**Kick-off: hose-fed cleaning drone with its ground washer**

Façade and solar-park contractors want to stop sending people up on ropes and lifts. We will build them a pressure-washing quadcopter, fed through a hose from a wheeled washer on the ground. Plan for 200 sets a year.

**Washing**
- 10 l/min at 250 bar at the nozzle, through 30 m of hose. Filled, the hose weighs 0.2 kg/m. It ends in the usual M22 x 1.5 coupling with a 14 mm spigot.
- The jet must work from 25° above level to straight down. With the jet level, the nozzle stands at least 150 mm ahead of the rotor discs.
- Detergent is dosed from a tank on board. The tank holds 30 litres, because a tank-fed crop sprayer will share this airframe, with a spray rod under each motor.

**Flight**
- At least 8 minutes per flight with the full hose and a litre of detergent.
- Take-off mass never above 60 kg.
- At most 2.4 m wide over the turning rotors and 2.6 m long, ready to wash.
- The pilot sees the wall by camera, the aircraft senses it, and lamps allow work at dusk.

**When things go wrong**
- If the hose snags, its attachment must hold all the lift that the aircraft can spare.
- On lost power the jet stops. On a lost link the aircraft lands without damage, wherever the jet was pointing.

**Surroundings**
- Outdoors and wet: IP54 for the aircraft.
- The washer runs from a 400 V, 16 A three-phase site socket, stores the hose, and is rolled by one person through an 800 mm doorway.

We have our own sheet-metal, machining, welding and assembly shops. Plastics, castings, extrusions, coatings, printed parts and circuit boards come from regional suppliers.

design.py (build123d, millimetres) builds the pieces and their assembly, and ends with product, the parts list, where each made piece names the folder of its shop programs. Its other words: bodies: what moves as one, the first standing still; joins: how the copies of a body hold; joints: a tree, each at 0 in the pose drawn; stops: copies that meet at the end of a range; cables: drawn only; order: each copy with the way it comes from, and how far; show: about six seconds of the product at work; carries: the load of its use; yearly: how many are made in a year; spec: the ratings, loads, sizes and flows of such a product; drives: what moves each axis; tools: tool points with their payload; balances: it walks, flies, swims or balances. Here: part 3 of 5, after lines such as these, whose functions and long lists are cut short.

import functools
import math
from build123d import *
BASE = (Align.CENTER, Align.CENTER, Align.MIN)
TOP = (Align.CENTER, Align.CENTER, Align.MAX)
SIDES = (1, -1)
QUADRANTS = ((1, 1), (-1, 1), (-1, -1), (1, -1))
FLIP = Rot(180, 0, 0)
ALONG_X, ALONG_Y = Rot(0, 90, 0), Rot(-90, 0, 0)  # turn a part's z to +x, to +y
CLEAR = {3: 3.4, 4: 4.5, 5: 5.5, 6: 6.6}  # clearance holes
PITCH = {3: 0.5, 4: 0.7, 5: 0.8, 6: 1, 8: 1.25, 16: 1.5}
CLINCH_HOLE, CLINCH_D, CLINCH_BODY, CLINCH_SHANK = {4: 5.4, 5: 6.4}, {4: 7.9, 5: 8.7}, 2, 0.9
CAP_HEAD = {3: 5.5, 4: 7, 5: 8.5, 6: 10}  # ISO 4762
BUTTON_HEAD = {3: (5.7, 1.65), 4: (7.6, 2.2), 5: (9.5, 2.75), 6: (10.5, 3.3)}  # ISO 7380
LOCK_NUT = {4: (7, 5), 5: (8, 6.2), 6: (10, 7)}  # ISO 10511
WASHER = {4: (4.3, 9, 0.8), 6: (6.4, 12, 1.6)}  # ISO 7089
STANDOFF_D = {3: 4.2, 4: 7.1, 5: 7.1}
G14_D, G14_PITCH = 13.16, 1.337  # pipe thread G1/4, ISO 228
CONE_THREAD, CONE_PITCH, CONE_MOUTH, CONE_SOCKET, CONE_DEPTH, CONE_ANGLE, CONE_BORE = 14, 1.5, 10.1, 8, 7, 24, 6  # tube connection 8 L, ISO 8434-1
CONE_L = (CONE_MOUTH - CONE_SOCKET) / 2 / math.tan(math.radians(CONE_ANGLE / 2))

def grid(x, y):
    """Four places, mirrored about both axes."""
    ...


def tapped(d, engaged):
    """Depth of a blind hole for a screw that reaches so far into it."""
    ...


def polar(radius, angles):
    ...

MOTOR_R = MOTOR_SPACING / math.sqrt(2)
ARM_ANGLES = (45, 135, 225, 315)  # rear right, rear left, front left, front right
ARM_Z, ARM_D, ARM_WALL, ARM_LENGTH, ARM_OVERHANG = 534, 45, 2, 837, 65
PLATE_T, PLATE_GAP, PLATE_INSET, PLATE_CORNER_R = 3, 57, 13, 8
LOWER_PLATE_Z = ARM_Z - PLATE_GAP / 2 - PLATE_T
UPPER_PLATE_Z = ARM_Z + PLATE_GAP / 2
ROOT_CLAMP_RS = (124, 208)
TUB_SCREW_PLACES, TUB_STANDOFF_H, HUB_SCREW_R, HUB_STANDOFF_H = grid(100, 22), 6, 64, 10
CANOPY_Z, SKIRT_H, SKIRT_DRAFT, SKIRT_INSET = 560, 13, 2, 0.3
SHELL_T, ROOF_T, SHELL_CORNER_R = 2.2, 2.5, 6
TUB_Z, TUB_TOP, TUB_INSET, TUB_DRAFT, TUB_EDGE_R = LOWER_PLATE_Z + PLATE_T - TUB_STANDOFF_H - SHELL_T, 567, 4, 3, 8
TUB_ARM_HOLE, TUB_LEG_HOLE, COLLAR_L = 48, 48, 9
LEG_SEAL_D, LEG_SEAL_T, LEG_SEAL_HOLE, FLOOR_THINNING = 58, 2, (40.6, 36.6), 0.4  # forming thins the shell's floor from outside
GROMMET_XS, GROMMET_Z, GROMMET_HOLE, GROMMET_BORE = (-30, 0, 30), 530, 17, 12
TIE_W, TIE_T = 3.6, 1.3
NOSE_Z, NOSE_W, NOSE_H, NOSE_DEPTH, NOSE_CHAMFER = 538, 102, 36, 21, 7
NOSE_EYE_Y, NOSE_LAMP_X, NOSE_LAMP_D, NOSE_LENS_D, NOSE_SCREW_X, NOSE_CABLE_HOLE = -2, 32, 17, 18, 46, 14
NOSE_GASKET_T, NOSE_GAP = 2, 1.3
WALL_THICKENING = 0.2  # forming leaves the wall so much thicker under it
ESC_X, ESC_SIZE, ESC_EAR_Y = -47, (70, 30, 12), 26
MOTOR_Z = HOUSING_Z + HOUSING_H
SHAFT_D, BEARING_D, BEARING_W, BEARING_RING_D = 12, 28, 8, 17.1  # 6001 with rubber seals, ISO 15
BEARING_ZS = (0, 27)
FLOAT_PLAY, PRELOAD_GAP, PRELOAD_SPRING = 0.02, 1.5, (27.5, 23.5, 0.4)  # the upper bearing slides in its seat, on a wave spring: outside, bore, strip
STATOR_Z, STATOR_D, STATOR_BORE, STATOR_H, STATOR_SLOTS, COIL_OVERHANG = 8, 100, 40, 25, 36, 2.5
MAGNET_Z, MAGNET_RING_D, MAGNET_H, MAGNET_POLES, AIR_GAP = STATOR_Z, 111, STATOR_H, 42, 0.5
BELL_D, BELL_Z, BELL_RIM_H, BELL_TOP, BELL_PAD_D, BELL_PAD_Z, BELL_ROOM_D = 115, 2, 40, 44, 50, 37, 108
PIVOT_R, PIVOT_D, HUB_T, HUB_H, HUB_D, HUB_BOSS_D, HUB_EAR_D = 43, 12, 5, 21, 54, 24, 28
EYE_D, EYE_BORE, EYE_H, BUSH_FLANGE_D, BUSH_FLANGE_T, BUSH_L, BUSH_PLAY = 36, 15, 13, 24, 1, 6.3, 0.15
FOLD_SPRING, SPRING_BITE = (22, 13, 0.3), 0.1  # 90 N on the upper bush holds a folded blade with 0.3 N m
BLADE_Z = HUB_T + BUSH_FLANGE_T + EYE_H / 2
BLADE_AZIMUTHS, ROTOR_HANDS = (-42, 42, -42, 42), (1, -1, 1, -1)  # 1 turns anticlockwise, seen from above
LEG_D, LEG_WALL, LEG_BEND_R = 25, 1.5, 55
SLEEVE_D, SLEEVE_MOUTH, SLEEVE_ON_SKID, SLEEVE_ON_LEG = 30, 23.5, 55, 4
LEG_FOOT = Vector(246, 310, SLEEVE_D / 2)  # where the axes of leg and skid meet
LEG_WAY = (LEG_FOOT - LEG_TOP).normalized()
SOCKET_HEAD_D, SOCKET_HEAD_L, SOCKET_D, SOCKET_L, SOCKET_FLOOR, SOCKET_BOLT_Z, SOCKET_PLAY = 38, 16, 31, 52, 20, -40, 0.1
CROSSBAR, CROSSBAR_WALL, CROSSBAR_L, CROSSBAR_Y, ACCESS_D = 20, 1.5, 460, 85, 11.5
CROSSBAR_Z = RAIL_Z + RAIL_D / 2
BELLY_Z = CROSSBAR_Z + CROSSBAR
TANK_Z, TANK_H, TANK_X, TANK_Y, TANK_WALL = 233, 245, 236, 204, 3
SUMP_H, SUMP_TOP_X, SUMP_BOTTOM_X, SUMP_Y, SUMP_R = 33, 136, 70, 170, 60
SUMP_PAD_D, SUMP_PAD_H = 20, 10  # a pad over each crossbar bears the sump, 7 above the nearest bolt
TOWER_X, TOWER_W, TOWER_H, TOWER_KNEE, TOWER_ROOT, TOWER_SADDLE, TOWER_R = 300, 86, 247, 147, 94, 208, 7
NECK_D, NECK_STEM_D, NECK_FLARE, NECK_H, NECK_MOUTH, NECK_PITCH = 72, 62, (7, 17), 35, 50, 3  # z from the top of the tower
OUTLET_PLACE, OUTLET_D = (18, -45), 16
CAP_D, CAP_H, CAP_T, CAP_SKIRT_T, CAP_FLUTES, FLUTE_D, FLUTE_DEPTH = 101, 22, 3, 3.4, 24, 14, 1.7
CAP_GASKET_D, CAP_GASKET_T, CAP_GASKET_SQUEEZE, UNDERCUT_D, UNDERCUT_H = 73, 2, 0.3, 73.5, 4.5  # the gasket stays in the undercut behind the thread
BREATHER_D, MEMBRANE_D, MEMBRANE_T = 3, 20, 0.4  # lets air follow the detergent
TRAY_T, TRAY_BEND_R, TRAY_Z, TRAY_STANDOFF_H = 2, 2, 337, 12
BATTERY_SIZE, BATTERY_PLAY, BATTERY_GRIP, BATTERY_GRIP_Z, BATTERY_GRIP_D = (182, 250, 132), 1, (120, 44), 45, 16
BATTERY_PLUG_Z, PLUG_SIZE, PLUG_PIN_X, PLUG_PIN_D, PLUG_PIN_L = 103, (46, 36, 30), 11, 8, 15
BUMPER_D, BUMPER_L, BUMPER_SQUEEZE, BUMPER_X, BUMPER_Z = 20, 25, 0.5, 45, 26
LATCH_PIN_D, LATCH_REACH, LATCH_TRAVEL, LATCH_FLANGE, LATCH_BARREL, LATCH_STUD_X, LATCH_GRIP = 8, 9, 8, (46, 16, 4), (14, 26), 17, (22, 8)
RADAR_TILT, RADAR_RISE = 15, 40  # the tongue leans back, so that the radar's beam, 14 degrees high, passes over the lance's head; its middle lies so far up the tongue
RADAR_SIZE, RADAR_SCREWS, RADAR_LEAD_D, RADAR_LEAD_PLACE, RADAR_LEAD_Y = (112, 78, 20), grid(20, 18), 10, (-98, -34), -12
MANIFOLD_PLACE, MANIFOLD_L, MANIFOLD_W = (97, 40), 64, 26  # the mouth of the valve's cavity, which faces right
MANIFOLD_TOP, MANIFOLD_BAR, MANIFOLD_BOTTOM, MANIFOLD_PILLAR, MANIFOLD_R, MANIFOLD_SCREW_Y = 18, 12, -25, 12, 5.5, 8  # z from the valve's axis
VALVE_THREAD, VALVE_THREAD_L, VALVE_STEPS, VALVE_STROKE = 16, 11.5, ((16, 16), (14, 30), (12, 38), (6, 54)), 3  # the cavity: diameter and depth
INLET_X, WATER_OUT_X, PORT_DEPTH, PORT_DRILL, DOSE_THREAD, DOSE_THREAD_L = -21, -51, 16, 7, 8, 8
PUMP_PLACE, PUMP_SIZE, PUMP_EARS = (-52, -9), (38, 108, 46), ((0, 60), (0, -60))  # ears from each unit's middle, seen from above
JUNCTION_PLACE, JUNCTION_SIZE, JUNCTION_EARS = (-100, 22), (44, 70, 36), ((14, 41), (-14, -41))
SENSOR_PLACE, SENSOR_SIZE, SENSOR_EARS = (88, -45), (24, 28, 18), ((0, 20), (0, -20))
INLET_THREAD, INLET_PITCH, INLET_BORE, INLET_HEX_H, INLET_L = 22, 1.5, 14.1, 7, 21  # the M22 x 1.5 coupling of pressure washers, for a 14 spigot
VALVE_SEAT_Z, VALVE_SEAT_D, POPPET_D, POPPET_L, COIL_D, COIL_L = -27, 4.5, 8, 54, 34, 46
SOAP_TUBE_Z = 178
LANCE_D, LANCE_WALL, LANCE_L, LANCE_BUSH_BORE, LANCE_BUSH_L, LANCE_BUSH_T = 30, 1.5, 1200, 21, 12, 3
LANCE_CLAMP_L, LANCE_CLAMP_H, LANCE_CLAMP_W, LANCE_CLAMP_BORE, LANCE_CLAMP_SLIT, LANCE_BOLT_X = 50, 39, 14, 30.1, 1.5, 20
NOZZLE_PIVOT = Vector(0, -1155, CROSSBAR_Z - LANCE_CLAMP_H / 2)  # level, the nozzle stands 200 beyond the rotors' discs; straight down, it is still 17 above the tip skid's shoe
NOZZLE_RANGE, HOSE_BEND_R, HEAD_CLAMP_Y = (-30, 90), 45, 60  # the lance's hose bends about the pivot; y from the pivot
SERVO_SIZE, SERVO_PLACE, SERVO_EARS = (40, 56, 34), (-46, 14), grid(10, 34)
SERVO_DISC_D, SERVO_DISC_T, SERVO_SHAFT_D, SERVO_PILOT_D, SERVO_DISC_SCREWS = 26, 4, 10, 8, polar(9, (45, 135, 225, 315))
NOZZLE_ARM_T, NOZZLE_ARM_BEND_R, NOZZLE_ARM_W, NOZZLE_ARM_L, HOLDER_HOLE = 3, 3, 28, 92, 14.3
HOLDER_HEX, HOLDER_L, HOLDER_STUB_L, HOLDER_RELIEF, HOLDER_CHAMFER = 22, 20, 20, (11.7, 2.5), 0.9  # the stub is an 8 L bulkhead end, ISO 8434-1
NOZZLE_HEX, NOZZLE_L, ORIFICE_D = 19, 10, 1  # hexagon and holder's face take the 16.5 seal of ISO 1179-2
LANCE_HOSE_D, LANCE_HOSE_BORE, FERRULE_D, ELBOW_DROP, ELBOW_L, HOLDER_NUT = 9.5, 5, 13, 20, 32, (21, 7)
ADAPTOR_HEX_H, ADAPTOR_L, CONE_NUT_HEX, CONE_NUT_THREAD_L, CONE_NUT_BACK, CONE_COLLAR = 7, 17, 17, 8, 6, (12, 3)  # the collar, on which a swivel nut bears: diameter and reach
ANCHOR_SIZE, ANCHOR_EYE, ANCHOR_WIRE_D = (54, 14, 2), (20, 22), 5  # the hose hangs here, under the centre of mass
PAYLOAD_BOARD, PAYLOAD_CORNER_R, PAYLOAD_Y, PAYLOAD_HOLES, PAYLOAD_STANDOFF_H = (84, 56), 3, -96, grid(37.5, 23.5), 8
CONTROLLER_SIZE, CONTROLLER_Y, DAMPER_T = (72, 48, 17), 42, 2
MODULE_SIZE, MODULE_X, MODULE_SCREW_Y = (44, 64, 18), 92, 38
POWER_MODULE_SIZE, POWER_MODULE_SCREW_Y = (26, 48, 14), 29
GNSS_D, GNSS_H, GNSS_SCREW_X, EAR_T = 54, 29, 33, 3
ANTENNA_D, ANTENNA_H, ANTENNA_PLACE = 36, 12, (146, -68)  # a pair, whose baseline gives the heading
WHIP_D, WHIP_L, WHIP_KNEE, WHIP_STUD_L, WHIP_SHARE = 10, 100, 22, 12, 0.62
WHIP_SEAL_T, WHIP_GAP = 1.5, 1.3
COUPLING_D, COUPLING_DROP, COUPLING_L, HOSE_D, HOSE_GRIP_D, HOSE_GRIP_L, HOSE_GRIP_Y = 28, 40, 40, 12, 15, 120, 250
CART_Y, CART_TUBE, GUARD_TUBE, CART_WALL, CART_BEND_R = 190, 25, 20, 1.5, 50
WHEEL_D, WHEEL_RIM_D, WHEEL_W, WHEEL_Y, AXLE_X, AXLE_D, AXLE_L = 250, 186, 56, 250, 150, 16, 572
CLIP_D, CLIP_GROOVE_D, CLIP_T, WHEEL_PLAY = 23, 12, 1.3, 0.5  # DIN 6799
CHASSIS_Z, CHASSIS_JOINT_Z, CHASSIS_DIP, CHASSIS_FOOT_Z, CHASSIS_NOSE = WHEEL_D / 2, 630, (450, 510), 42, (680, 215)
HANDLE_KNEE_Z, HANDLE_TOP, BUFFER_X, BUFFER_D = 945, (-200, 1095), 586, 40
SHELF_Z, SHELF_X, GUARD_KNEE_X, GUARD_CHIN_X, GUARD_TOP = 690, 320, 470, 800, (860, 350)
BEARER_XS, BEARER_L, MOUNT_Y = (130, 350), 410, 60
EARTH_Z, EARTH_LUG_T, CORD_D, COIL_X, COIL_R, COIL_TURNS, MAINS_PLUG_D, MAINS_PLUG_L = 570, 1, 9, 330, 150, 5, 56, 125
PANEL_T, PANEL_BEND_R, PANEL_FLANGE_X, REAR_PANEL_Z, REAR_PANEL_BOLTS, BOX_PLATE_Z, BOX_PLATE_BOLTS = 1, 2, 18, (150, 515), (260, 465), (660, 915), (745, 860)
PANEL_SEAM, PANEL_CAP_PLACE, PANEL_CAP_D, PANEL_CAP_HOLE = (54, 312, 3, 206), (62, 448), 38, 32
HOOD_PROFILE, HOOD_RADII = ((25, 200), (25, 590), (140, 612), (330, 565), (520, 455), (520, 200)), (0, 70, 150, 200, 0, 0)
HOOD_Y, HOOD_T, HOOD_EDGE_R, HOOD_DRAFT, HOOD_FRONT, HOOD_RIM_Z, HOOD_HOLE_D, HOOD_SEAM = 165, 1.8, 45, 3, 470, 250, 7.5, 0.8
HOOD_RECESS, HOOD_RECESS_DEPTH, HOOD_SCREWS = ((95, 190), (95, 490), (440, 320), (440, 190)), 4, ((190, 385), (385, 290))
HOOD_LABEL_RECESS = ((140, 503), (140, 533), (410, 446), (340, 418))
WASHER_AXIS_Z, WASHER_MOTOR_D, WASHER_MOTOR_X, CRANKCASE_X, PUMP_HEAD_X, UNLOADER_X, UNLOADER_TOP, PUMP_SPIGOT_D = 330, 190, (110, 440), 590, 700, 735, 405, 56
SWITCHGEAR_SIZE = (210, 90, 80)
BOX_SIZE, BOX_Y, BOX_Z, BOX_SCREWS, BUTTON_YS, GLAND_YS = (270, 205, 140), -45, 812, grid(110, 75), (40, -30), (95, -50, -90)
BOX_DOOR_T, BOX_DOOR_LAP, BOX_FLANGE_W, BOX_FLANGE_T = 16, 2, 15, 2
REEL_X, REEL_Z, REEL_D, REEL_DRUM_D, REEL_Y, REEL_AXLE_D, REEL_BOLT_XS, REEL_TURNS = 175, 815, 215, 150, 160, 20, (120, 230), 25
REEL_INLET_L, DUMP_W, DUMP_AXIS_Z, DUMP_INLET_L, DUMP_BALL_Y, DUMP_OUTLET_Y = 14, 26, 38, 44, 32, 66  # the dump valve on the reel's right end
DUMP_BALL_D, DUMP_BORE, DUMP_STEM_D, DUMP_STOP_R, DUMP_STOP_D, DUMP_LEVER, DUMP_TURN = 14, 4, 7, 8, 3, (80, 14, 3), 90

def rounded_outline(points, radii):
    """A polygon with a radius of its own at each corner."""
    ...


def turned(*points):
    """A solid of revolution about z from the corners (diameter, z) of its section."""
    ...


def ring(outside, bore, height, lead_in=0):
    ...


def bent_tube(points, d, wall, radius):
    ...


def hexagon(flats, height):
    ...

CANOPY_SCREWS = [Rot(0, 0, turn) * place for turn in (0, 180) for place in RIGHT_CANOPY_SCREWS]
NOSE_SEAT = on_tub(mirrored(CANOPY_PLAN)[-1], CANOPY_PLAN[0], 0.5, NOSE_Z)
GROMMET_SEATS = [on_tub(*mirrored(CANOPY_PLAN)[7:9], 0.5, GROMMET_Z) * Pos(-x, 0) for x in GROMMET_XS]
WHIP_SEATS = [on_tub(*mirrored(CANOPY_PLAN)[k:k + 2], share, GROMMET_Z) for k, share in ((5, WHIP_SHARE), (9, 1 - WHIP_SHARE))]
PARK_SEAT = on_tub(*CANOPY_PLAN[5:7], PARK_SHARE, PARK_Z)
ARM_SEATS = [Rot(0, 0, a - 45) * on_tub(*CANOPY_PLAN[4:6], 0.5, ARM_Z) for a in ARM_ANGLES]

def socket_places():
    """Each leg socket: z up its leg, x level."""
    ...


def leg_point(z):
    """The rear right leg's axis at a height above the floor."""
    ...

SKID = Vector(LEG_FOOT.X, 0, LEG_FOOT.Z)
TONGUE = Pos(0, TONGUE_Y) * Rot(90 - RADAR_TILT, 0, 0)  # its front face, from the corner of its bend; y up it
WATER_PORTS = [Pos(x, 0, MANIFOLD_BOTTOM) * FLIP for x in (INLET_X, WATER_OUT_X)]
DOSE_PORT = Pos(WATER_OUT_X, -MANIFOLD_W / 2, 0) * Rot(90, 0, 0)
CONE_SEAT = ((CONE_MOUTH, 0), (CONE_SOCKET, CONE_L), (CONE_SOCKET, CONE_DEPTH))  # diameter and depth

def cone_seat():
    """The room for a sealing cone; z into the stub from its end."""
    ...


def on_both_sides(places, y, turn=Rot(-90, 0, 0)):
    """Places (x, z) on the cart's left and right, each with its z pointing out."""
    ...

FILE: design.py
def hood_form(inset=0.0, past=0.0):
    """The left half of the motor's hood as a solid, untrimmed and carried on past the seam; with an inset, the room inside it."""
    outline = offset(rounded_outline(HOOD_PROFILE, HOOD_RADII), past * math.tan(math.radians(HOOD_DRAFT)) - inset, kind=Kind.INTERSECTION) if inset or past else rounded_outline(HOOD_PROFILE, HOOD_RADII)
    with BuildPart() as form:
        extrude(Plane.XZ.offset(past) * outline, HOOD_Y + past - inset, dir=(0, 1, 0), taper=HOOD_DRAFT)
        side = form.faces().sort_by(Axis.Y)[-1]
        fillet([e for e in side.edges() if e.center().X < HOOD_FRONT and e.center().Z > HOOD_RIM_Z], HOOD_EDGE_R - inset)
        for recess, depth in ((HOOD_RECESS, HOOD_RECESS_DEPTH), (HOOD_LABEL_RECESS, HOOD_RECESS_DEPTH / 2)):
            for y, grow in ((HOOD_Y - depth, 0), (HOOD_Y + 1, 2 * (depth + 1))):
                with BuildSketch(Plane.XZ.offset(inset - y)):
                    Polygon(*recess[::-1], align=None)
                    offset(amount=grow + 0.01, kind=Kind.INTERSECTION)
            loft(ruled=True, mode=Mode.SUBTRACT)
    return form.part


HOOD_SEATS = on_both_sides(HOOD_SCREWS, HOOD_Y - HOOD_RECESS_DEPTH)


@functools.cache
def make_hood_left():
    with BuildPart() as hood:
        add(hood_form())
        add(hood_form(HOOD_T), mode=Mode.SUBTRACT)
        split(bisect_by=Plane.XY.offset(HOOD_RIM_Z))
        split(bisect_by=Plane.XZ.offset(-HOOD_SEAM / 2), keep=Keep.BOTTOM)
        split(bisect_by=Plane.YZ.offset(HOOD_FRONT), keep=Keep.BOTTOM)
        with Locations(*HOOD_SEATS[:2]):
            Hole(HOOD_HOLE_D / 2, 2 * HOOD_T)
    return hood.part


def make_hood_right():
    with BuildPart() as hood:
        add(mirror(make_hood_left(), Plane.XZ, mode=Mode.PRIVATE))
    return hood.part


# Standard parts

@functools.cache
def make_cap_screw(d, length):
    with BuildPart() as screw:
        add(turned((0, -length), (d, -length), (d, 0), (CAP_HEAD[d], 0), (CAP_HEAD[d], 0.9 * d), (0.9 * CAP_HEAD[d], d), (0, d)))
        with BuildSketch(Plane.XY.offset(d)):
            RegularPolygon(0.4 * d, 6, major_radius=False)
        extrude(amount=-0.55 * d, mode=Mode.SUBTRACT)
    return screw.part


@functools.cache
def make_button_screw(d, length):
    head, height = BUTTON_HEAD[d]
    with BuildPart() as screw:
        add(turned((0, -length), (d, -length), (d, 0), (head, 0), (head, 0.15 * height), (0.9 * head, 0.4 * height), (0.45 * head, height), (0, height)))
        with BuildSketch(Plane.XY.offset(height)):
            RegularPolygon(0.3 * d, 6, major_radius=False)
        extrude(amount=-0.6 * height, mode=Mode.SUBTRACT)
    return screw.part


def make_threaded_rod(d, length):
    return turned((0, -length), (d, -length), (d, 0), (0, 0))


@functools.cache
def make_lock_nut(d):
    flats, height = LOCK_NUT[d]
    with BuildPart() as nut:
        with BuildSketch():
            RegularPolygon(flats / 2, 6, major_radius=False)
        extrude(amount=0.7 * height)
        Cylinder(0.42 * flats, height, align=BASE)
        Hole(d / 2)
    return nut.part


def make_washer(d):
    bore, outside, thickness = WASHER[d]
    return ring(outside, bore, thickness)


def make_clinch_nut(d):
    return turned((d, -CLINCH_SHANK), (CLINCH_HOLE[d], -CLINCH_SHANK), (CLINCH_HOLE[d], 0), (CLINCH_D[d], 0), (CLINCH_D[d], CLINCH_BODY), (d, CLINCH_BODY))


def make_standoff(d, length):
    return ring(STANDOFF_D[d], d, length)


def make_insert(d, length):
    return turned((d, -length), (d + 1, -length), (d + 1, 0), (d, 0))


def make_clinch_stud(d, length):
    return turned((0, 0), (d, 0), (d, length), (0, length))


def make_holder_nut():
    with BuildPart() as nut:
        add(hexagon(*HOLDER_NUT))
        Hole(CONE_THREAD / 2)
    return nut.part


def make_bearing_inner_ring():
    return ring(BEARING_RING_D, SHAFT_D, BEARING_W)


def make_bearing_outer_ring():
    return ring(BEARING_D, BEARING_RING_D + 0.2, BEARING_W)


def wave_spring(outside, bore, strip, gap):
    """One open turn of strip with three waves, drawn a little into the faces that it presses on."""
    steps, rise = 23, gap + 2 * SPRING_BITE - strip
    with BuildPart() as spring:
        for k in range(steps + 1):
            angle = 15 * k + 7.5
            with BuildSketch(Plane.XZ.rotated((0, 0, angle))):
                with Locations(((outside + bore) / 4, gap / 2 + rise / 2 * math.sin(math.radians(3 * angle)))):
                    Rectangle((outside - bore) / 2, strip)
        loft()
    return spring.part


def make_preload_spring():
    return wave_spring(*PRELOAD_SPRING, PRELOAD_GAP)


FOLD_SPRING_Z = BLADE_Z + EYE_H / 2 + BUSH_FLANGE_T


def make_fold_spring():
    return wave_spring(*FOLD_SPRING, HUB_H - FOLD_SPRING_Z)


# Bought units unless said

def make_stator():
    yoke = STATOR_D / 2 - 14
    with BuildPart() as stator:
        with BuildSketch():
            Circle(STATOR_D / 2)
            with PolarLocations(STATOR_D / 2 - 7, STATOR_SLOTS, 180 / STATOR_SLOTS):
                Rectangle(15, 1.6, mode=Mode.SUBTRACT)
            with PolarLocations((yoke + STATOR_BORE / 2) / 2, 8):
                Circle(4.5, mode=Mode.SUBTRACT)
            Circle(STATOR_BORE / 2, mode=Mode.SUBTRACT)
        extrude(amount=STATOR_H)
        with Locations((0, 0, STATOR_H / 2)), PolarLocations(yoke + 6, STATOR_SLOTS):  # coils
            Box(11, 4.6, STATOR_H + 2 * COIL_OVERHANG)
    return stator.part


def make_magnet_ring():
    bore = STATOR_D + 2 * AIR_GAP
    with BuildPart() as rotor:
        with BuildSketch():
            Circle(MAGNET_RING_D / 2)
            Circle(bore / 2, mode=Mode.SUBTRACT)
            with PolarLocations(bore / 2, MAGNET_POLES):
                Rectangle(5, 1.2, mode=Mode.SUBTRACT)
        extrude(amount=MAGNET_H)
    return rotor.part


def eared(body, ears, screw=3):
    """A unit's case with a mounting ear at each place."""
    with BuildPart() as unit:
        add(body)
        with BuildSketch():
            for x, y in ears:
                SlotCenterPoint((x / 2, y / 2), (x, y), screw + 6)
        extrude(amount=EAR_T)
        with Locations(*ears):
            Hole(CLEAR[screw] / 2)
    return unit.part


def case(size, radius, fins=0):
    """A unit's case, standing on z = 0, with cooling grooves along y."""
    with BuildPart() as box:
        with BuildSketch():
            RectangleRounded(size[0], size[1], radius)
        extrude(amount=size[2])
        chamfer(box.faces().sort_by(Axis.Z)[-1].edges(), 1)
        if fins:
            with Locations((0, 0, size[2])), GridLocations(4, 0, fins, 1):
                Box(2, size[1], 3, align=TOP, mode=Mode.SUBTRACT)
    return box.part


def make_motor_controller():
    return eared(case(ESC_SIZE, 2, 14), [(0, s * ESC_EAR_Y) for s in SIDES])


def make_navigation_lamp():
    """A potted plug in the arm's end; z outward from that end."""
    d = ARM_D - 2 * ARM_WALL - 0.2
    return turned((0, -8), (d, -8), (d, 0), (20, 0), (18, 5), (10, 8), (0, 8))


def nose_eye(d):
    return turned((0, 4), (d, 4), (d, NOSE_DEPTH - 2), (d - 3.4, NOSE_DEPTH - 2), (d - 3.4, NOSE_DEPTH - 1), (d / 2, NOSE_DEPTH), (0, NOSE_DEPTH))


def make_camera():
    return nose_eye(NOSE_LENS_D)


def make_head_lamp():
    return nose_eye(NOSE_LAMP_D)


def make_flight_controller():
    return case(CONTROLLER_SIZE, 5, 12)


def make_damping_pad():
    with BuildPart() as pad:
        with BuildSketch():
            RectangleRounded(CONTROLLER_SIZE[0] - 4, CONTROLLER_SIZE[1] - 4, 4)
        extrude(amount=DAMPER_T)
    return pad.part


def make_deck_module():
    """The case of the radio and of the regulator."""
    return eared(case(MODULE_SIZE, 3, 8), [(0, s * MODULE_SCREW_Y) for s in SIDES])


def make_power_module():
    return eared(case(POWER_MODULE_SIZE, 3, 5), [(0, s * POWER_MODULE_SCREW_Y) for s in SIDES])


def make_satellite_receiver():
    body = turned((0, 0), (GNSS_D - 14, 0), (GNSS_D - 14, GNSS_H - 16), (GNSS_D, GNSS_H - 14), (GNSS_D, GNSS_H - 4), (GNSS_D - 12, GNSS_H), (0, GNSS_H))
    return eared(body, [(s * GNSS_SCREW_X, 0) for s in SIDES])


def make_satellite_antenna():
    return turned((0, 0), (ANTENNA_D, 0), (ANTENNA_D - 1, ANTENNA_H - 3), (ANTENNA_D - 8, ANTENNA_H), (0, ANTENNA_H))


def make_radio_antenna():
    """z out of the lower shell's rear wall, y up. It hangs below the metal plates, in sight of the pilot."""
    with BuildPart() as whip:
        add(turned((0, -WHIP_STUD_L), (6, -WHIP_STUD_L), (6, 0), (WHIP_D + 3, 0), (WHIP_D + 3, WHIP_KNEE + WHIP_D / 2 + 1), (0, WHIP_KNEE + WHIP_D / 2 + 1)))
        with Locations(Pos(0, 0, WHIP_KNEE) * Rot(90, 0, 0)):
            Cone(WHIP_D / 2, WHIP_D / 2 - 1.5, WHIP_L, align=BASE)
    return whip.part


def make_antenna_seal():
    return ring(WHIP_D + 3, 6, WHIP_SEAL_T)


def tapped_case(size, radius, screws):
    """A case with M4 holes in its base."""
    with BuildPart() as unit:
        add(case(size, radius))
        with Locations(*(Pos(x, y) * FLIP for x, y in screws)):
            Hole(4 / 2, tapped(4, 7))
    return unit.part


def base_threads(screws):
    return [{"male": False, "d": 4, "pitch": PITCH[4], "from": [x, y, 0], "to": [x, y, tapped(4, 7)]} for x, y in screws]


def hanging_case(size, radius, ears):
    """A case with ears for M4 that is turned over to hang under the belly plate."""
    return eared(case(size, radius), [(x, -y) for x, y in ears], 4)


def make_radar():
    return tapped_case(RADAR_SIZE, 6, RADAR_SCREWS)


def make_junction_box():
    return hanging_case(JUNCTION_SIZE, 5, JUNCTION_EARS)


def make_level_sensor():
    return hanging_case(SENSOR_SIZE, 3, SENSOR_EARS)


def make_dosing_pump():
    width, length, height = PUMP_SIZE
    with BuildPart() as pump:
        add(hanging_case((width, length, 16), 3, PUMP_EARS))
        with Locations((0, length / 2 - 14, 15)):  # head
            Box(width, 26, height - 15, align=BASE)
        with Locations(Pos(0, -2, height - width / 2 + 1) * Rot(90, 0, 0)):  # motor
            Cylinder(width / 2 - 2, length - 30)
    return pump.part


def make_servo_case():
    with BuildPart() as servo:
        add(hanging_case(SERVO_SIZE, 3, SERVO_EARS))
        with Locations(Pos(SERVO_SIZE[0] / 2, SERVO_PLACE[1], LANCE_CLAMP_H / 2) * ALONG_X):
            Hole(SERVO_SHAFT_D / 2 + 0.05, 12.2)
    return servo.part


def make_servo_output():
    """z from the disc's face toward the nozzle arm, which its pilot centres."""
    back = 0.3 - SERVO_DISC_T
    with BuildPart() as output:
        add(turned((0, -SERVO_DISC_T - 12), (SERVO_SHAFT_D, -SERVO_DISC_T - 12), (SERVO_SHAFT_D, back), (SERVO_DISC_D, back), (SERVO_DISC_D, 0), (SERVO_PILOT_D, 0), (SERVO_PILOT_D, 2), (0, 2)))
        with Locations(*SERVO_DISC_SCREWS):
            Hole(3 / 2, SERVO_DISC_T)
    return output.part


def make_lance_bush():
    """Keeps the hose and the lead off the tube's edge; z out of the tube's end."""
    seat = LANCE_D - 2 * LANCE_WALL + 0.3
    return turned((LANCE_BUSH_BORE, -LANCE_BUSH_L), (seat - 2, -LANCE_BUSH_L), (seat, 1 - LANCE_BUSH_L), (seat, 0), (LANCE_D, 0), (LANCE_D, LANCE_BUSH_T), (LANCE_BUSH_BORE + 4, LANCE_BUSH_T), (LANCE_BUSH_BORE, 1))


def make_hose_anchor():
    """A pad eye; z down from the clamp that it is bolted under."""
    x, drop = ANCHOR_EYE[0] / 2, ANCHOR_EYE[1]
    with BuildPart() as anchor:
        with BuildSketch():
            SlotOverall(*ANCHOR_SIZE[:2])
            with GridLocations(2 * LANCE_BOLT_X, 0, 2, 1):
                Circle(CLEAR[5] / 2, mode=Mode.SUBTRACT)
        extrude(amount=ANCHOR_SIZE[2])
        add(bent_tube(((-x, 0, 1), (-x, 0, drop), (x, 0, drop), (x, 0, 1)), ANCHOR_WIRE_D, 0, x - 2))
    return anchor.part


def make_hose_grip():
    """A wire mesh that tightens on the hose as its lanyard pulls."""
    return ring(HOSE_GRIP_D, HOSE_D, HOSE_GRIP_L)


def make_valve_body():
    """A screw-in cartridge: water enters by the cross holes and leaves through the seat in its nose."""
    (thread, _), (_, waist_l), (nose, nose_l), _ = VALVE_STEPS
    with BuildPart() as valve:
        add(turned((VALVE_SEAT_D, 0.5 - nose_l), (nose, 0.5 - nose_l), (nose, -waist_l), (nose - 1.5, -waist_l), (nose - 1.5, -VALVE_THREAD_L), (thread, -VALVE_THREAD_L), (thread, 0), (thread, 6),
                   (COIL_D, 6), (COIL_D, COIL_L), (0, COIL_L), (0, VALVE_SEAT_Z + POPPET_L + VALVE_STROKE), (POPPET_D, VALVE_SEAT_Z + POPPET_L + VALVE_STROKE), (POPPET_D, VALVE_SEAT_Z), (VALVE_SEAT_D, VALVE_SEAT_Z)))
        with BuildSketch():
            RegularPolygon(21 / 2, 6, major_radius=False)
            Circle(POPPET_D / 2, mode=Mode.SUBTRACT)
        extrude(amount=6)
        with Locations(*(Pos(0, 0, VALVE_SEAT_Z + 5) * Rot(0, 0, a) * Rot(90, 0, 0) for a in (0, 90))):
            Hole(VALVE_SEAT_D / 2)
    return valve.part


def make_valve_poppet():
    return turned((0, 0), (VALVE_SEAT_D + 0.7, 0), (VALVE_SEAT_D + 0.7, 12), (POPPET_D - 0.06, 13), (POPPET_D - 0.06, POPPET_L), (0, POPPET_L))


def male_thread(d, pitch, start, end):
    return {"male": True, "d": d, "pitch": pitch, "from": [0, 0, start], "to": [0, 0, end]}


def female_thread(d, pitch, start, end):
    return {**male_thread(d, pitch, start, end), "male": False}


FITTING_L = 12  # the G1/4 stud of ISO 1179-2, with its seal in the hexagon's face


def make_inlet_nipple():
    with BuildPart() as nipple:
        add(hexagon(INLET_THREAD + 2, INLET_HEX_H))
        Cylinder(INLET_THREAD / 2, INLET_L, align=BASE)
        Cylinder(G14_D / 2, FITTING_L, align=TOP)
        with Locations((0, 0, INLET_L)):
            CounterBoreHole(PORT_DRILL / 2, INLET_BORE / 2, 12)
    return nipple.part


def make_fan_nozzle():
    with BuildPart() as nozzle:
        add(hexagon(NOZZLE_HEX, NOZZLE_L))
        Cylinder(G14_D / 2, FITTING_L, align=TOP)
        with Locations(Pos(0, 0, -FITTING_L) * FLIP):
            CounterBoreHole(ORIFICE_D / 2, 6 / 2, FITTING_L + NOZZLE_L - 4)
        with Locations((0, 0, NOZZLE_L)):  # the notch that spreads the fan
            Box(ORIFICE_D + 0.4, 2 * NOZZLE_HEX, 2, align=TOP, mode=Mode.SUBTRACT)
    return nozzle.part


def make_outlet_adaptor():
    """z down from the manifold's port. Being straight, it is tight at any angle."""
    with BuildPart() as adaptor:
        add(hexagon(NOZZLE_HEX, ADAPTOR_HEX_H))
        Cylinder(G14_D / 2, FITTING_L, align=TOP)
        Cylinder(CONE_THREAD / 2, ADAPTOR_L, align=BASE)
        Hole(CONE_BORE / 2)
        add(Pos(0, 0, ADAPTOR_L) * FLIP * cone_seat(), mode=Mode.SUBTRACT)
    return adaptor.part


def sealing_cone():
    """The nose of a hose's fitting, with its collar; z into the seat from the stub's end. Its O-ring isn't drawn."""
    (collar, reach), spigot = CONE_COLLAR, CONE_SOCKET - 0.1
    return turned((0, -reach), (collar, -reach), (collar, -1), (CONE_MOUTH, -1), *CONE_SEAT[:2], (spigot, CONE_L), (spigot, CONE_DEPTH - 0.5), (0, CONE_DEPTH - 0.5))


def make_cone_nut():
    """Swivels on its fitting and draws the cone in by its collar; z as the cone's."""
    with BuildPart() as nut:
        with Locations((0, 0, -CONE_NUT_BACK)):
            add(hexagon(CONE_NUT_HEX, CONE_NUT_BACK + CONE_NUT_THREAD_L))
        with Locations((0, 0, CONE_NUT_THREAD_L)):
            CounterBoreHole(CONE_MOUTH / 2 + 0.1, CONE_THREAD / 2, CONE_NUT_THREAD_L + CONE_COLLAR[1])
    return nut.part


def make_hose_elbow():
    """Begins the lance's hose under the outlet adaptor, and is aimed aft before its nut is drawn up; z as the cone's, the hose toward +y."""
    with BuildPart() as elbow:
        add(sealing_cone())
        Cylinder(CONE_MOUTH / 2, ELBOW_DROP, align=TOP)
        with Locations((0, 0, -ELBOW_DROP)):
            Box(FERRULE_D + 1, FERRULE_D + 1, FERRULE_D + 1)
        with Locations(Pos(0, 0, -ELBOW_DROP) * ALONG_Y):
            Cylinder(FERRULE_D / 2, ELBOW_L, align=BASE)
            Cylinder(LANCE_HOSE_BORE / 2, ELBOW_L, align=BASE, mode=Mode.SUBTRACT)
        with Locations((0, 0, CONE_DEPTH)):
            Hole(LANCE_HOSE_BORE / 2 + 0.25, CONE_DEPTH + ELBOW_DROP + LANCE_HOSE_BORE / 2 + 0.5)
    return elbow.part


HOSE_END_L = NOZZLE_ARM_L - HOLDER_STUB_L - HOSE_BEND_R


def make_hose_end():
    """Ends the lance's hose; z along the jet from the end of the holder's stub, in which its cone seals."""
    with BuildPart() as end:
        add(sealing_cone())
        Cylinder(CONE_MOUTH / 2, HOSE_END_L, align=TOP)
        with Locations((0, 0, -HOSE_END_L)):
            Cylinder(FERRULE_D / 2, HOSE_END_L - CONE_NUT_BACK - 2, align=BASE)
        Hole(LANCE_HOSE_BORE / 2)
    return end.part


def make_check_valve():
    with BuildPart() as valve:
        add(hexagon(12, 14))
        add(turned((0, -DOSE_THREAD_L), (DOSE_THREAD, -DOSE_THREAD_L), (DOSE_THREAD, 1), (5, 1), (5, 24), (0, 24)))
    return valve.part


def make_tank_outlet():
    """z down from the sump: a strainer inside, a flange that is spin-welded on, and a tee to the pump and the level sensor."""
    drop = TANK_Z - SUMP_H - SOAP_TUBE_Z
    with BuildPart() as outlet:
        add(turned((0, -26), (OUTLET_D - 3, -26), (OUTLET_D - 3, -4), (OUTLET_D - 0.2, -4), (OUTLET_D - 0.2, 0), (26, 0), (26, 3), (12, 3), (12, drop + 5), (0, drop + 5)))
        with Locations(Pos(0, 0, drop) * Rot(0, 90, 0)):
            Cylinder(3, 28)
    return outlet.part


def make_battery():
    """With its grip and its socket on the rear face."""
    rear, (x, reach) = BATTERY_SIZE[1] / 2, (BATTERY_GRIP[0] / 2, BATTERY_GRIP[1])
    with BuildPart() as battery:
        Box(*BATTERY_SIZE, align=BASE)
        fillet(battery.edges().filter_by(Axis.Z), 8)
        chamfer(battery.faces().sort_by(Axis.Z)[0].edges(), TRAY_BEND_R)
        add(bent_tube([(gx, rear + gy, BATTERY_GRIP_Z) for gx, gy in ((-x, -2), (-x, reach), (x, reach), (x, -2))], BATTERY_GRIP_D, 0, BATTERY_GRIP_D))
        with Locations(*(Pos(s * PLUG_PIN_X, rear, BATTERY_PLUG_Z) * ALONG_Y for s in SIDES)):
            Hole(PLUG_PIN_D / 2, PLUG_PIN_L + 1)
    return battery.part


def make_battery_plug():
    """Its leads leave to the right, in a loop that lets it be pulled and put in its holder."""
    with BuildPart() as plug:
        add(case(PLUG_SIZE, 6))
        with GridLocations(2 * PLUG_PIN_X, 0, 2, 1):
            Cylinder(PLUG_PIN_D / 2, PLUG_PIN_L, align=TOP)
    return plug.part


def make_battery_bumper():
    """Two press the battery back against the latch."""
    return turned((5, 0), (BUMPER_D, 0), (BUMPER_D, BUMPER_L), (0, BUMPER_L), (0, 9), (5, 9))


LATCH_COLLAR = (LATCH_PIN_D + 3, 3, 3)  # inside the latch: diameter, depth and thickness


def make_latch_body():
    """z down from the tray's floor. Its spring isn't drawn."""
    d, depth, thickness = LATCH_COLLAR
    bore, end = LATCH_PIN_D + 0.1, depth + thickness + LATCH_TRAVEL
    with BuildPart() as body:
        with BuildSketch():
            SlotOverall(*LATCH_FLANGE[:2])
            with GridLocations(2 * LATCH_STUD_X, 0, 2, 1):
                Circle(CLEAR[4] / 2, mode=Mode.SUBTRACT)
        extrude(amount=LATCH_FLANGE[2])
        Cylinder(LATCH_BARREL[0] / 2, LATCH_BARREL[1], align=BASE)
        add(turned((0, 0), (bore, 0), (bore, depth), (d + 0.2, depth), (d + 0.2, end), (bore, end), (bore, LATCH_BARREL[1]), (0, LATCH_BARREL[1])), mode=Mode.SUBTRACT)
    return body.part


def make_latch_pin():
    """The battery pushes its bevel down as it slides in; two fingers on its knob let the battery out."""
    d, depth, thickness = LATCH_COLLAR
    knob = LATCH_BARREL[1] + LATCH_GRIP[1]
    with BuildPart() as pin:
        add(turned((0, -LATCH_REACH), (LATCH_PIN_D, -LATCH_REACH), (LATCH_PIN_D, depth), (d, depth), (d, depth + thickness), (LATCH_PIN_D, depth + thickness), (LATCH_PIN_D, knob), (0, knob)))
        split(bisect_by=Plane((0, -LATCH_PIN_D / 2, -TRAY_T), z_dir=(0, 1, 1)))
        with Locations((0, 0, knob)):
            Cone(LATCH_GRIP[0] / 2, LATCH_GRIP[0] / 2 - 2, LATCH_GRIP[1], align=BASE)
    return pin.part


def make_arm_collar():
    """Seals an arm in the lower shell's wall; z outward from the wall's outside."""
    bore, lip = ARM_D - 1, TUB_ARM_HOLE + 5
    return turned((bore, -COLLAR_L), (lip, -COLLAR_L), (lip, -SHELL_T - 1.5), (TUB_ARM_HOLE, -SHELL_T - 1.5), (TUB_ARM_HOLE, 0), (bore, 0))


def make_grommet(wall):
    """Its tapered lip is pushed through the hole."""
    waist, flange, lip = GROMMET_HOLE + 0.3, GROMMET_HOLE + 3, GROMMET_HOLE + 1.3
    return turned((GROMMET_BORE, -wall - 2.5), (waist - 1, -wall - 2.5), (lip, -wall - 1.5), (lip, -wall), (waist, -wall), (waist, 0), (flange, 0), (flange, 1.5), (GROMMET_BORE, 1.5))


def make_cable_tie():
    """Drawn tight on a lead behind its grommet, so that a pull doesn't reach the board."""
    with BuildPart() as tie:
        add(ring(GROMMET_BORE + 2 * TIE_T, GROMMET_BORE, TIE_W))
        with Locations((0, GROMMET_BORE / 2 + 0.5)):
            Box(5, 4, TIE_W, align=(Align.CENTER, Align.MIN, Align.MIN))
    return tie.part


def make_sump_pad():
    return turned((0, -SUMP_PAD_H), (0.84 * SUMP_PAD_D, -SUMP_PAD_H), (SUMP_PAD_D, 0), (0, 0))


def make_vent_membrane():
    return turned((0, -MEMBRANE_T), (MEMBRANE_D, -MEMBRANE_T), (MEMBRANE_D, 0), (0, 0))


SKID_CORNER = LEG_WAY.get_angle(Vector(0, 1, 0))  # between leg and skid


def make_skid_sleeve():
    tangent = LEG_BEND_R / math.tan(math.radians(SKID_CORNER / 2))
    corners = [(tangent + SLEEVE_ON_SKID, 0), (0, 0), *polar(tangent + SLEEVE_ON_LEG, [SKID_CORNER])]
    with BuildPart() as sleeve:
        add(bent_tube(corners, SLEEVE_D, (SLEEVE_D - LEG_D) / 2, LEG_BEND_R))
        mouth = rounded_outline([(0, 0), *polar(4 * tangent, (0, SKID_CORNER))], (LEG_BEND_R, 0, 0))  # open on the inside of the bend
        extrude(mouth, SLEEVE_MOUTH / 2, both=True, mode=Mode.SUBTRACT)
    return sleeve.part


def make_hose_coupling():
    """The hose's end; z as the inlet nipple's. Its nut draws the spigot in, and an elbow leads toward -y."""
    with BuildPart() as coupling:
        add(turned((INLET_THREAD, INLET_HEX_H + 3), (COUPLING_D, INLET_HEX_H + 3), (COUPLING_D, INLET_L + 7), (16, INLET_L + 8), (16, COUPLING_DROP + 8), (0, COUPLING_DROP + 8),
                   (0, INLET_L - 10), (INLET_BORE - 0.1, INLET_L - 10), (INLET_BORE - 0.1, INLET_L), (INLET_THREAD, INLET_L)))
        with Locations(Pos(0, 0, COUPLING_DROP) * Rot(90, 0, 0)):
            Cylinder(15 / 2, COUPLING_L, align=BASE)
            Cylinder(PORT_DRILL / 2, COUPLING_L, align=BASE, mode=Mode.SUBTRACT)
        Cylinder(PORT_DRILL / 2, COUPLING_DROP + 2, align=BASE, mode=Mode.SUBTRACT)
    return coupling.part


# The ground washer's bought units

BEARER_TOP = CHASSIS_Z + CART_TUBE / 2 + CROSSBAR
MOUNTS = [Pos(x, s * MOUNT_Y, BEARER_TOP) * FLIP for x in BEARER_XS for s in SIDES]
HOOD_POSTS = [seat * Pos(0, 0, -HOOD_T) for seat in HOOD_SEATS]
WASHER_AXIS = Pos(0, 0, WASHER_AXIS_Z) * Rot(0, 90, 0)


def threads_at(places, d, depth):
    return [{"male": False, "d": d, "pitch": PITCH[d], "from": list(place.position), "to": list((place * Pos(0, 0, -depth)).position)} for place in places]


def make_washer_motor():
    """With the pump's crankcase on its flange."""
    rear, front = WASHER_MOTOR_X
    section = ((WASHER_MOTOR_D - 30, rear), (WASHER_MOTOR_D, rear + 15), (WASHER_MOTOR_D, front), (150, front), (140, front + 60), (104, front + 90), (104, CRANKCASE_X))
    with BuildPart() as motor:
        add(WASHER_AXIS * turned((0, rear), *section, (0, CRANKCASE_X)))
        with Locations(*MOUNTS):
            Cylinder(9, WASHER_AXIS_Z - BEARER_TOP - MOUNT_Y / 2, align=TOP)
        with Locations(*HOOD_POSTS):
            Cylinder(6.5, 100, align=TOP)
        with Locations(*MOUNTS, *HOOD_POSTS):
            Hole(6 / 2, tapped(6, 10))
        with Locations(WASHER_AXIS * Pos(0, 0, CRANKCASE_X)):
            Hole(PUMP_SPIGOT_D / 2, 13)
    return motor.part


def make_pump_head():
    """Valve plugs on both sides and on top, the unloader in front, the outlet above and the inlet below."""
    length, middle = PUMP_HEAD_X - CRANKCASE_X, Pos((PUMP_HEAD_X + CRANKCASE_X) / 2, 0, WASHER_AXIS_Z)
    plug = hexagon(22, 12)
    with BuildPart() as head:
        with Locations(middle):
            Box(length, 84, 108)
        fillet(head.edges().filter_by(Axis.X), 14)
        with Locations(*(middle * Pos(x, 0, z) * Rot(side * 90, 0, 0) * Pos(0, 0, 41) for x in (-34, 0, 34) for z in (-22, 22) for side in SIDES), *(middle * Pos(x, 0, 53) for x in (-34, 0, 34))):
            add(plug)
        with Locations(WASHER_AXIS * Pos(0, 0, CRANKCASE_X)):
            Cylinder(PUMP_SPIGOT_D / 2, 12, align=TOP)
        with Locations((UNLOADER_X, 0, UNLOADER_TOP)):
            Cylinder(13, 140, align=TOP)
            Cylinder(8 / 2, 16, align=BASE)
        for z, reach in ((34, 105), (-40, 85)):
            with Locations(Pos(PUMP_HEAD_X - 1, 0, WASHER_AXIS_Z + z) * Rot(0, 90, 0)):
                Cylinder(10, reach, align=BASE)
                with Locations((0, 0, reach - 24)):  # union nut
                    add(hexagon(27, 22))
    return head.part


def make_unloader_knob():
    return turned((8, 0), (14, 0), (14, 8), (34, 10), (34, 54), (28, 58), (0, 58), (0, 20), (8, 20))


def make_wheel_centre():
    """z along the axle."""
    w = WHEEL_W / 2
    with BuildPart() as centre:
        add(turned((AXLE_D + 0.3, -w), (AXLE_D + 10, -w), (AXLE_D + 10, -1.2), (WHEEL_RIM_D - 5, -1.2), (WHEEL_RIM_D - 5, 4 - w), (WHEEL_RIM_D, 4 - w),
                   (WHEEL_RIM_D, w - 4), (WHEEL_RIM_D - 5, w - 4), (WHEEL_RIM_D - 5, 1.2), (AXLE_D + 10, 1.2), (AXLE_D + 10, w), (AXLE_D + 0.3, w)))
        with PolarLocations((WHEEL_RIM_D + AXLE_D + 5) / 4, 6):
            Box((WHEEL_RIM_D - AXLE_D - 9) / 2, 2, WHEEL_W - 16)
        add(ring(AXLE_D + 30, AXLE_D + 26, w - 2))  # hub ring
    return centre.part


def make_tyre():
    w, inner, outer = WHEEL_W / 2, WHEEL_RIM_D / 2, WHEEL_D / 2
    with BuildPart() as tyre:
        with BuildSketch(Plane.XZ):
            section = add(rounded_outline(((inner, -w), (outer, -w), (outer, w), (inner, w)), (4, 12, 12, 4)))
            add(offset(section, -2, mode=Mode.PRIVATE), mode=Mode.SUBTRACT)
            with Locations((outer, 0)), GridLocations(0, 9, 1, 4):  # tread
                Rectangle(2, 2.5, mode=Mode.SUBTRACT)
            with Locations((inner + 12, 0)), GridLocations(8, WHEEL_W, 2, 2):  # rings on the walls
                Rectangle(2, 1.6, mode=Mode.SUBTRACT)
        revolve(axis=Axis.Z)
    return tyre.part


def make_e_clip():
    with BuildPart() as clip:
        add(ring(CLIP_D, CLIP_GROOVE_D, CLIP_T))
        Box(CLIP_D, CLIP_GROOVE_D - 1.6, CLIP_T, align=(Align.MIN, Align.CENTER, Align.MIN), mode=Mode.SUBTRACT)
    return clip.part


def make_panel_cap():
    """z out of the rear panel; its tapered lip is pushed through the hole."""
    waist = PANEL_CAP_HOLE + 0.3
    return turned((0, -PANEL_T - 3), (waist - 1, -PANEL_T - 3), (waist + 1, -PANEL_T - 1), (waist + 1, -PANEL_T), (waist, -PANEL_T), (waist, 0), (PANEL_CAP_D, 0), (PANEL_CAP_D - 3, 3), (14, 4), (12, 2.5), (0, 2.5))

BUFFER_H, BUFFER_SEAT = CHASSIS_FOOT_Z - CART_TUBE / 2, 14


def make_rubber_buffer():
    return turned((14, 0), (BUFFER_D - 4, 0), (BUFFER_D, BUFFER_H), (CLEAR[6], BUFFER_H), (CLEAR[6], BUFFER_SEAT), (14, BUFFER_SEAT))


BOX_BOSSES = [Pos(x, y) * FLIP for x, y in BOX_SCREWS]
BOX_TOP_PLACES = [Pos(-y, BOX_SIZE[1] / 2, BOX_SIZE[2] / 2) * Rot(-90, 0, 0) for y in BUTTON_YS]
BOX_GLANDS = [Pos(-y, -BOX_SIZE[1] / 2, BOX_SIZE[2] / 2) * Rot(90, 0, 0) for y in GLAND_YS]


def make_control_box():
    """z aft from its plate, y up."""
    with BuildPart() as box:
        Box(*BOX_SIZE, align=BASE)
        with Locations((0, 0, 1)):
            Box(*(size - 2 for size in BOX_SIZE), align=BASE, mode=Mode.SUBTRACT)
        with BuildSketch(Plane.XY.offset(BOX_SIZE[2] + 1)):  # the door's rim
            RectangleRounded(BOX_SIZE[0] + 2 * BOX_DOOR_LAP, BOX_SIZE[1] + 2 * BOX_DOOR_LAP, 3)
            Rectangle(BOX_SIZE[0] - 2, BOX_SIZE[1] - 2, mode=Mode.SUBTRACT)
        extrude(amount=-BOX_DOOR_T)
        Box(BOX_SIZE[0] + 2 * BOX_FLANGE_W, BOX_SIZE[1], BOX_FLANGE_T, align=BASE)  # back plate
        with Locations(*at_height(grid((BOX_SIZE[0] + BOX_FLANGE_W) / 2, BOX_SIZE[1] / 2 - BOX_FLANGE_W), BOX_FLANGE_T)):  # its rivets' heads
            Cone(4.5, 2.5, 2, align=BASE)
        Box(*SWITCHGEAR_SIZE, align=BASE)
        with Locations(*BOX_BOSSES):
            Cylinder(7, 16, align=TOP)
            Hole(6 / 2, tapped(6, 11))
        with Locations(*BOX_GLANDS):
            Cylinder(11, 9, align=TOP)
            Hole(16 / 2, 9)
        with Locations(*BOX_TOP_PLACES):
            Hole(22 / 2, 2)
    return box.part


def make_push_button():
    return turned((0, -20), (21, -20), (21, -4), (22.8, -1), (21.8, -1), (21.8, 0), (30, 0), (30, 6), (22, 6), (22, 10), (32, 10), (30, 18), (0, 20))


def make_cable_gland():
    with BuildPart() as gland:
        add(hexagon(19, 3.5))
        add(turned((0, -8), (16, -8), (16, 0), (15.2, 0), (15.2, 5.5), (21.2, 5.5), (21.2, 19), (15.2, 25), (0, 25)))
        Hole(9 / 2)
    return gland.part


def make_earth_lug():
    """A toothed ring terminal; y along its lead."""
    with BuildPart() as lug:
        with BuildSketch():
            Circle(6)
            Rectangle(6, 12, align=(Align.CENTER, Align.MIN))
            Circle(WASHER[6][0] / 2, mode=Mode.SUBTRACT)
        extrude(amount=EARTH_LUG_T)
        with Locations(Pos(0, 10, 3.4) * Rot(-90, 0, 0)):
            Cylinder(3.2, 10, align=BASE)
    return lug.part


def make_mains_plug():
    """IEC 60309, 16 A, three phases and earth; z from its cord's grip to the shroud round its pins."""
    d, length = MAINS_PLUG_D, MAINS_PLUG_L
    return turned((0, 0), (26, 0), (32, 20), (d, 45), (d, length - 37), (d - 7, length - 37), (d - 7, length), (d - 11, length), (d - 11, length - 36), (0, length - 36))


REEL_FOOT_Z = SHELF_Z + GUARD_TUBE / 2 - REEL_Z


def make_reel_stand():
    """z along the reel's axle, y down."""
    foot, spread = -REEL_FOOT_Z, REEL_BOLT_XS[1] - REEL_X
    with BuildPart() as stand:
        with BuildSketch(Plane.XY.offset(REEL_Y + 12)):
            add(rounded_outline(((spread + 14, foot), (-spread - 14, foot), (-22, -28), (22, -28)), (0, 0, 18, 18)))
        extrude(amount=2, dir=(0, 0, 1))
        with Locations((0, foot, REEL_Y + 12)):
            Box(2 * spread + 24, 2, CART_Y - REEL_Y, align=(Align.CENTER, Align.MAX, Align.MIN))
        with Locations(*(Pos(s * spread, foot, CART_Y) * Rot(90, 0, 0) for s in SIDES)):
            Hole(CLEAR[6] / 2, 4)
        with Locations((0, 0, REEL_Y + 2.5)):
            Cylinder(16, 10, align=BASE)
        mirror(about=Plane.XY)
        Cylinder(REEL_AXLE_D / 2, 2 * CART_Y)
        with Locations((0, 0, -CART_Y)):  # the swivel joint's inlet
            Cylinder(INLET_THREAD / 2, REEL_INLET_L, align=TOP)
        Hole(INLET_BORE / 2)
    return stand.part


DUMP_BALL = Pos(0, DUMP_BALL_Y, DUMP_AXIS_Z)


def make_dump_valve():
    """A tee on the reel's inlet, behind the unloader's check valve; z out along the axle, y down. Water passes from the pump's hose to the reel,
    and the ball in the branch lets the whole hose down to the drain by hand, with or without power."""
    half, nut_end = DUMP_W / 2, REEL_INLET_L + 6
    with BuildPart() as valve:
        add(turned((INLET_THREAD, 2), (COUPLING_D, 2), (COUPLING_D, nut_end), (16, nut_end + 1), (16, DUMP_AXIS_Z), (0, DUMP_AXIS_Z),
                   (0, 4), (INLET_BORE - 0.1, 4), (INLET_BORE - 0.1, REEL_INLET_L), (INLET_THREAD, REEL_INLET_L)))
        with BuildSketch(Plane.XY.offset(DUMP_AXIS_Z)), Locations((0, DUMP_BALL_Y / 2)):
            RectangleRounded(DUMP_W, DUMP_BALL_Y + DUMP_W, 3)
        extrude(amount=half, both=True)
        for turn, d, bore, length in ((Rot(0, -90, 0), 15, PORT_DRILL, DUMP_INLET_L), (ALONG_Y, 10, DUMP_BORE, DUMP_OUTLET_Y)):
            with Locations(Pos(0, 0, DUMP_AXIS_Z) * turn):
                Cylinder(d / 2, length, align=BASE)
                Cylinder(bore / 2, length, align=BASE, mode=Mode.SUBTRACT)
        Cylinder(PORT_DRILL / 2 + 0.25, DUMP_AXIS_Z + PORT_DRILL / 2 + 0.5, align=BASE, mode=Mode.SUBTRACT)
        with Locations(DUMP_BALL):
            Sphere(DUMP_BALL_D / 2 + 0.02, mode=Mode.SUBTRACT)
            Cylinder(DUMP_STEM_D / 2 + 0.02, half, align=BASE, mode=Mode.SUBTRACT)
            with Locations((0, -DUMP_STOP_R, half)):  # stop pin
                Cylinder(DUMP_STOP_D / 2, DUMP_LEVER[2] + 1, align=BASE)
    return valve.part


def make_dump_lever():
    """With its stem and its ball, shut; the ball's seats hold it as it is set."""
    length, width, thickness = DUMP_LEVER
    seat = DUMP_W / 2 + 0.5
    with BuildPart() as lever:
        Sphere(DUMP_BALL_D / 2)
        Cylinder(DUMP_STEM_D / 2, seat + thickness + 3, align=BASE)
        with BuildSketch(Plane.XY.offset(seat)):
            Circle(DUMP_W / 2)
            SlotCenterPoint((length / 2, 0), (length, 0), width)
            SlotArc(Edge.make_circle(DUMP_STOP_R, start_angle=270 - DUMP_TURN, end_angle=270), DUMP_STOP_D + 0.04, mode=Mode.SUBTRACT)
        extrude(amount=thickness)
        with Locations(ALONG_X):
            Cylinder(DUMP_BORE / 2, DUMP_BALL_D + 1, mode=Mode.SUBTRACT)
    return lever.part


def make_reel_drum():
    half = ((REEL_AXLE_D + 0.2, REEL_Y + 2), (60, REEL_Y + 2), (70, REEL_Y + 1.2), (REEL_D - 24, REEL_Y + 1.2), (REEL_D - 8, REEL_Y + 8), (REEL_D, REEL_Y + 8), (REEL_D, REEL_Y + 6.8), (REEL_D - 7, REEL_Y + 6.8),
            (REEL_D - 23, REEL_Y), (REEL_DRUM_D, REEL_Y), (REEL_DRUM_D, 0), (REEL_DRUM_D - 2, 0), (REEL_DRUM_D - 2, REEL_Y), (REEL_AXLE_D + 8, REEL_Y), (REEL_AXLE_D + 8, REEL_Y - 12), (REEL_AXLE_D + 0.2, REEL_Y - 12))
    with BuildPart() as drum:
        add(turned(*half))
        with BuildSketch(Plane.XY.offset(REEL_Y + 1)):  # pressed ribs
            with PolarLocations(REEL_D / 2 - 44, 6):
                SlotOverall(48, 14)
        extrude(amount=3, taper=45)
        mirror(about=Plane.XY)
    return drum.part


# Where the pieces stand

def at_height(places, z, turn=Rot()):
    return [Pos(x, y, z) * turn for x, y in places]


def on_each(frames, places):
    return [frame * place for frame in frames for place in places]


HALF_TURNS = (Rot(), Rot(0, 0, 180))
PODS = [Rot(0, 0, a) * Pos(MOTOR_R, 0, ARM_Z) for a in ARM_ANGLES]
MOTORS = on_each(PODS, [Pos(0, 0, MOTOR_Z)])
ROTORS = [motor * Rot(0, 0, azimuth - a) for motor, a, azimuth in zip(MOTORS, ARM_ANGLES, BLADE_AZIMUTHS)]
HUBS = on_each(ROTORS, [Pos(0, 0, BELL_TOP)])
PIVOTS = on_each(HUBS, on_each(HALF_TURNS, [Pos(PIVOT_R, 0, BLADE_Z)]))
PIVOT_HANDS = [hand for hand in ROTOR_HANDS for _ in HALF_TURNS]
BEARINGS = [Pos(0, 0, z) for z in BEARING_ZS]
ROOT_CLAMPS = [Rot(0, 0, a) * Plane((r, 0, ARM_Z), x_dir=(0, 1, 0), z_dir=(1, 0, 0)).location for a in ARM_ANGLES for r in ROOT_CLAMP_RS]
COLLARS = [Pos(0, 0, TUB_Z) * Pos(seat.position) * Rot(0, 0, a) * ALONG_X for seat, a in zip(ARM_SEATS, ARM_ANGLES)]
NOSE = Pos(0, 0, TUB_Z) * NOSE_SEAT * Pos(0, 0, NOSE_GAP)
NOSE_SCREWS = [NOSE * Pos(s * NOSE_SCREW_X, 0) for s in SIDES]
ROOF_SCREWS = on_each([Pos(0, 0, CANOPY_Z)], CANOPY_SCREWS)
POWER_HUB = Pos(0, 0, LOWER_PLATE_Z + HUB_STANDOFF_H) * Rot(0, 0, -45)
PAYLOAD_Z = UPPER_PLATE_Z + PAYLOAD_STANDOFF_H
LOOPS = on_each(HALF_TURNS, [Pos(SKID)])
SOCKETS = socket_places()
LEG_SEAL_PLACE = leg_point(TUB_Z + FLOOR_THINNING - LEG_SEAL_T / 2)
LEG_SEALS = [Plane((sx * LEG_SEAL_PLACE.X, sy * LEG_SEAL_PLACE.Y, LEG_SEAL_PLACE.Z - LEG_SEAL_T / 2), x_dir=(sx * LEG_WAY.X, sy * LEG_WAY.Y, 0), z_dir=(0, 0, 1)).location for sx, sy in QUADRANTS]
GROMMETS = on_each([Pos(0, 0, TUB_Z)], GROMMET_SEATS)
SLEEVES = [Plane((sx * LEG_FOOT.X, sy * LEG_FOOT.Y, LEG_FOOT.Z), x_dir=(0, -sy, 0), z_dir=Vector(0, -sy, 0).cross(Vector(-sx * LEG_WAY.X, -sy * LEG_WAY.Y, -LEG_WAY.Z))).location for sx, sy in QUADRANTS]
LEG_BOLT_SEATS = [socket * Pos(0, 0, SOCKET_BOLT_Z) * Rot(0, -90 * sx * sy, 0) for socket, (sx, sy) in zip(SOCKETS, QUADRANTS)]
NECKS = [Pos(s * TOWER_X, 0, TANK_Z + TOWER_H) for s in SIDES]
CAP_SEAT = NECK_H + CAP_GASKET_T - CAP_GASKET_SQUEEZE + CAP_T - CAP_H
RADAR = Pos(0, 0, BELLY_Z) * TONGUE * Pos(0, RADAR_RISE)
PARK = Pos(0, 0, TUB_Z) * PARK_SEAT * Pos(0, 0, WALL_THICKENING)
PARK_SCREWS = [PARK * Pos(s * PLUG_PIN_X, 0) * FLIP for s in SIDES]
WHIPS = [Pos(0, 0, TUB_Z) * seat * Pos(0, 0, WHIP_GAP) for seat in WHIP_SEATS]
MANIFOLD = Pos(*MANIFOLD_PLACE, BELLY_Z - MANIFOLD_TOP)
VALVE = MANIFOLD * ALONG_X
INLET, WATER_OUT, CHECK_VALVE = MANIFOLD * WATER_PORTS[0] * Rot(0, 0, 90), MANIFOLD * WATER_PORTS[1], MANIFOLD * DOSE_PORT
ELBOW = Pos((WATER_OUT * Pos(0, 0, ADAPTOR_L)).position)
PIVOT = Pos(NOZZLE_PIVOT)
LANCE = PIVOT * Pos(0, HOSE_BEND_R + LANCE_BUSH_T) * ALONG_Y
LANCE_ENDS = (LANCE * FLIP, LANCE * Pos(0, 0, LANCE_L))
LANCE_CLAMPS = [Pos(0, y, NOZZLE_PIVOT.Z) * Rot(90, 0, 0) for y in (CROSSBAR_Y, -CROSSBAR_Y, 0, NOZZLE_PIVOT.Y + HEAD_CLAMP_Y)]
ANCHOR = Pos(0, 0, CROSSBAR_Z - LANCE_CLAMP_H) * FLIP
HEAD = PIVOT * Pos(0, 0, LANCE_CLAMP_H / 2)
CLAMP_BOLTS = on_each([ANCHOR * Pos(0, 0, ANCHOR_SIZE[2]), HEAD * Pos(0, HEAD_CLAMP_Y, PLATE_T)], [Pos(s * LANCE_BOLT_X, 0) for s in SIDES])
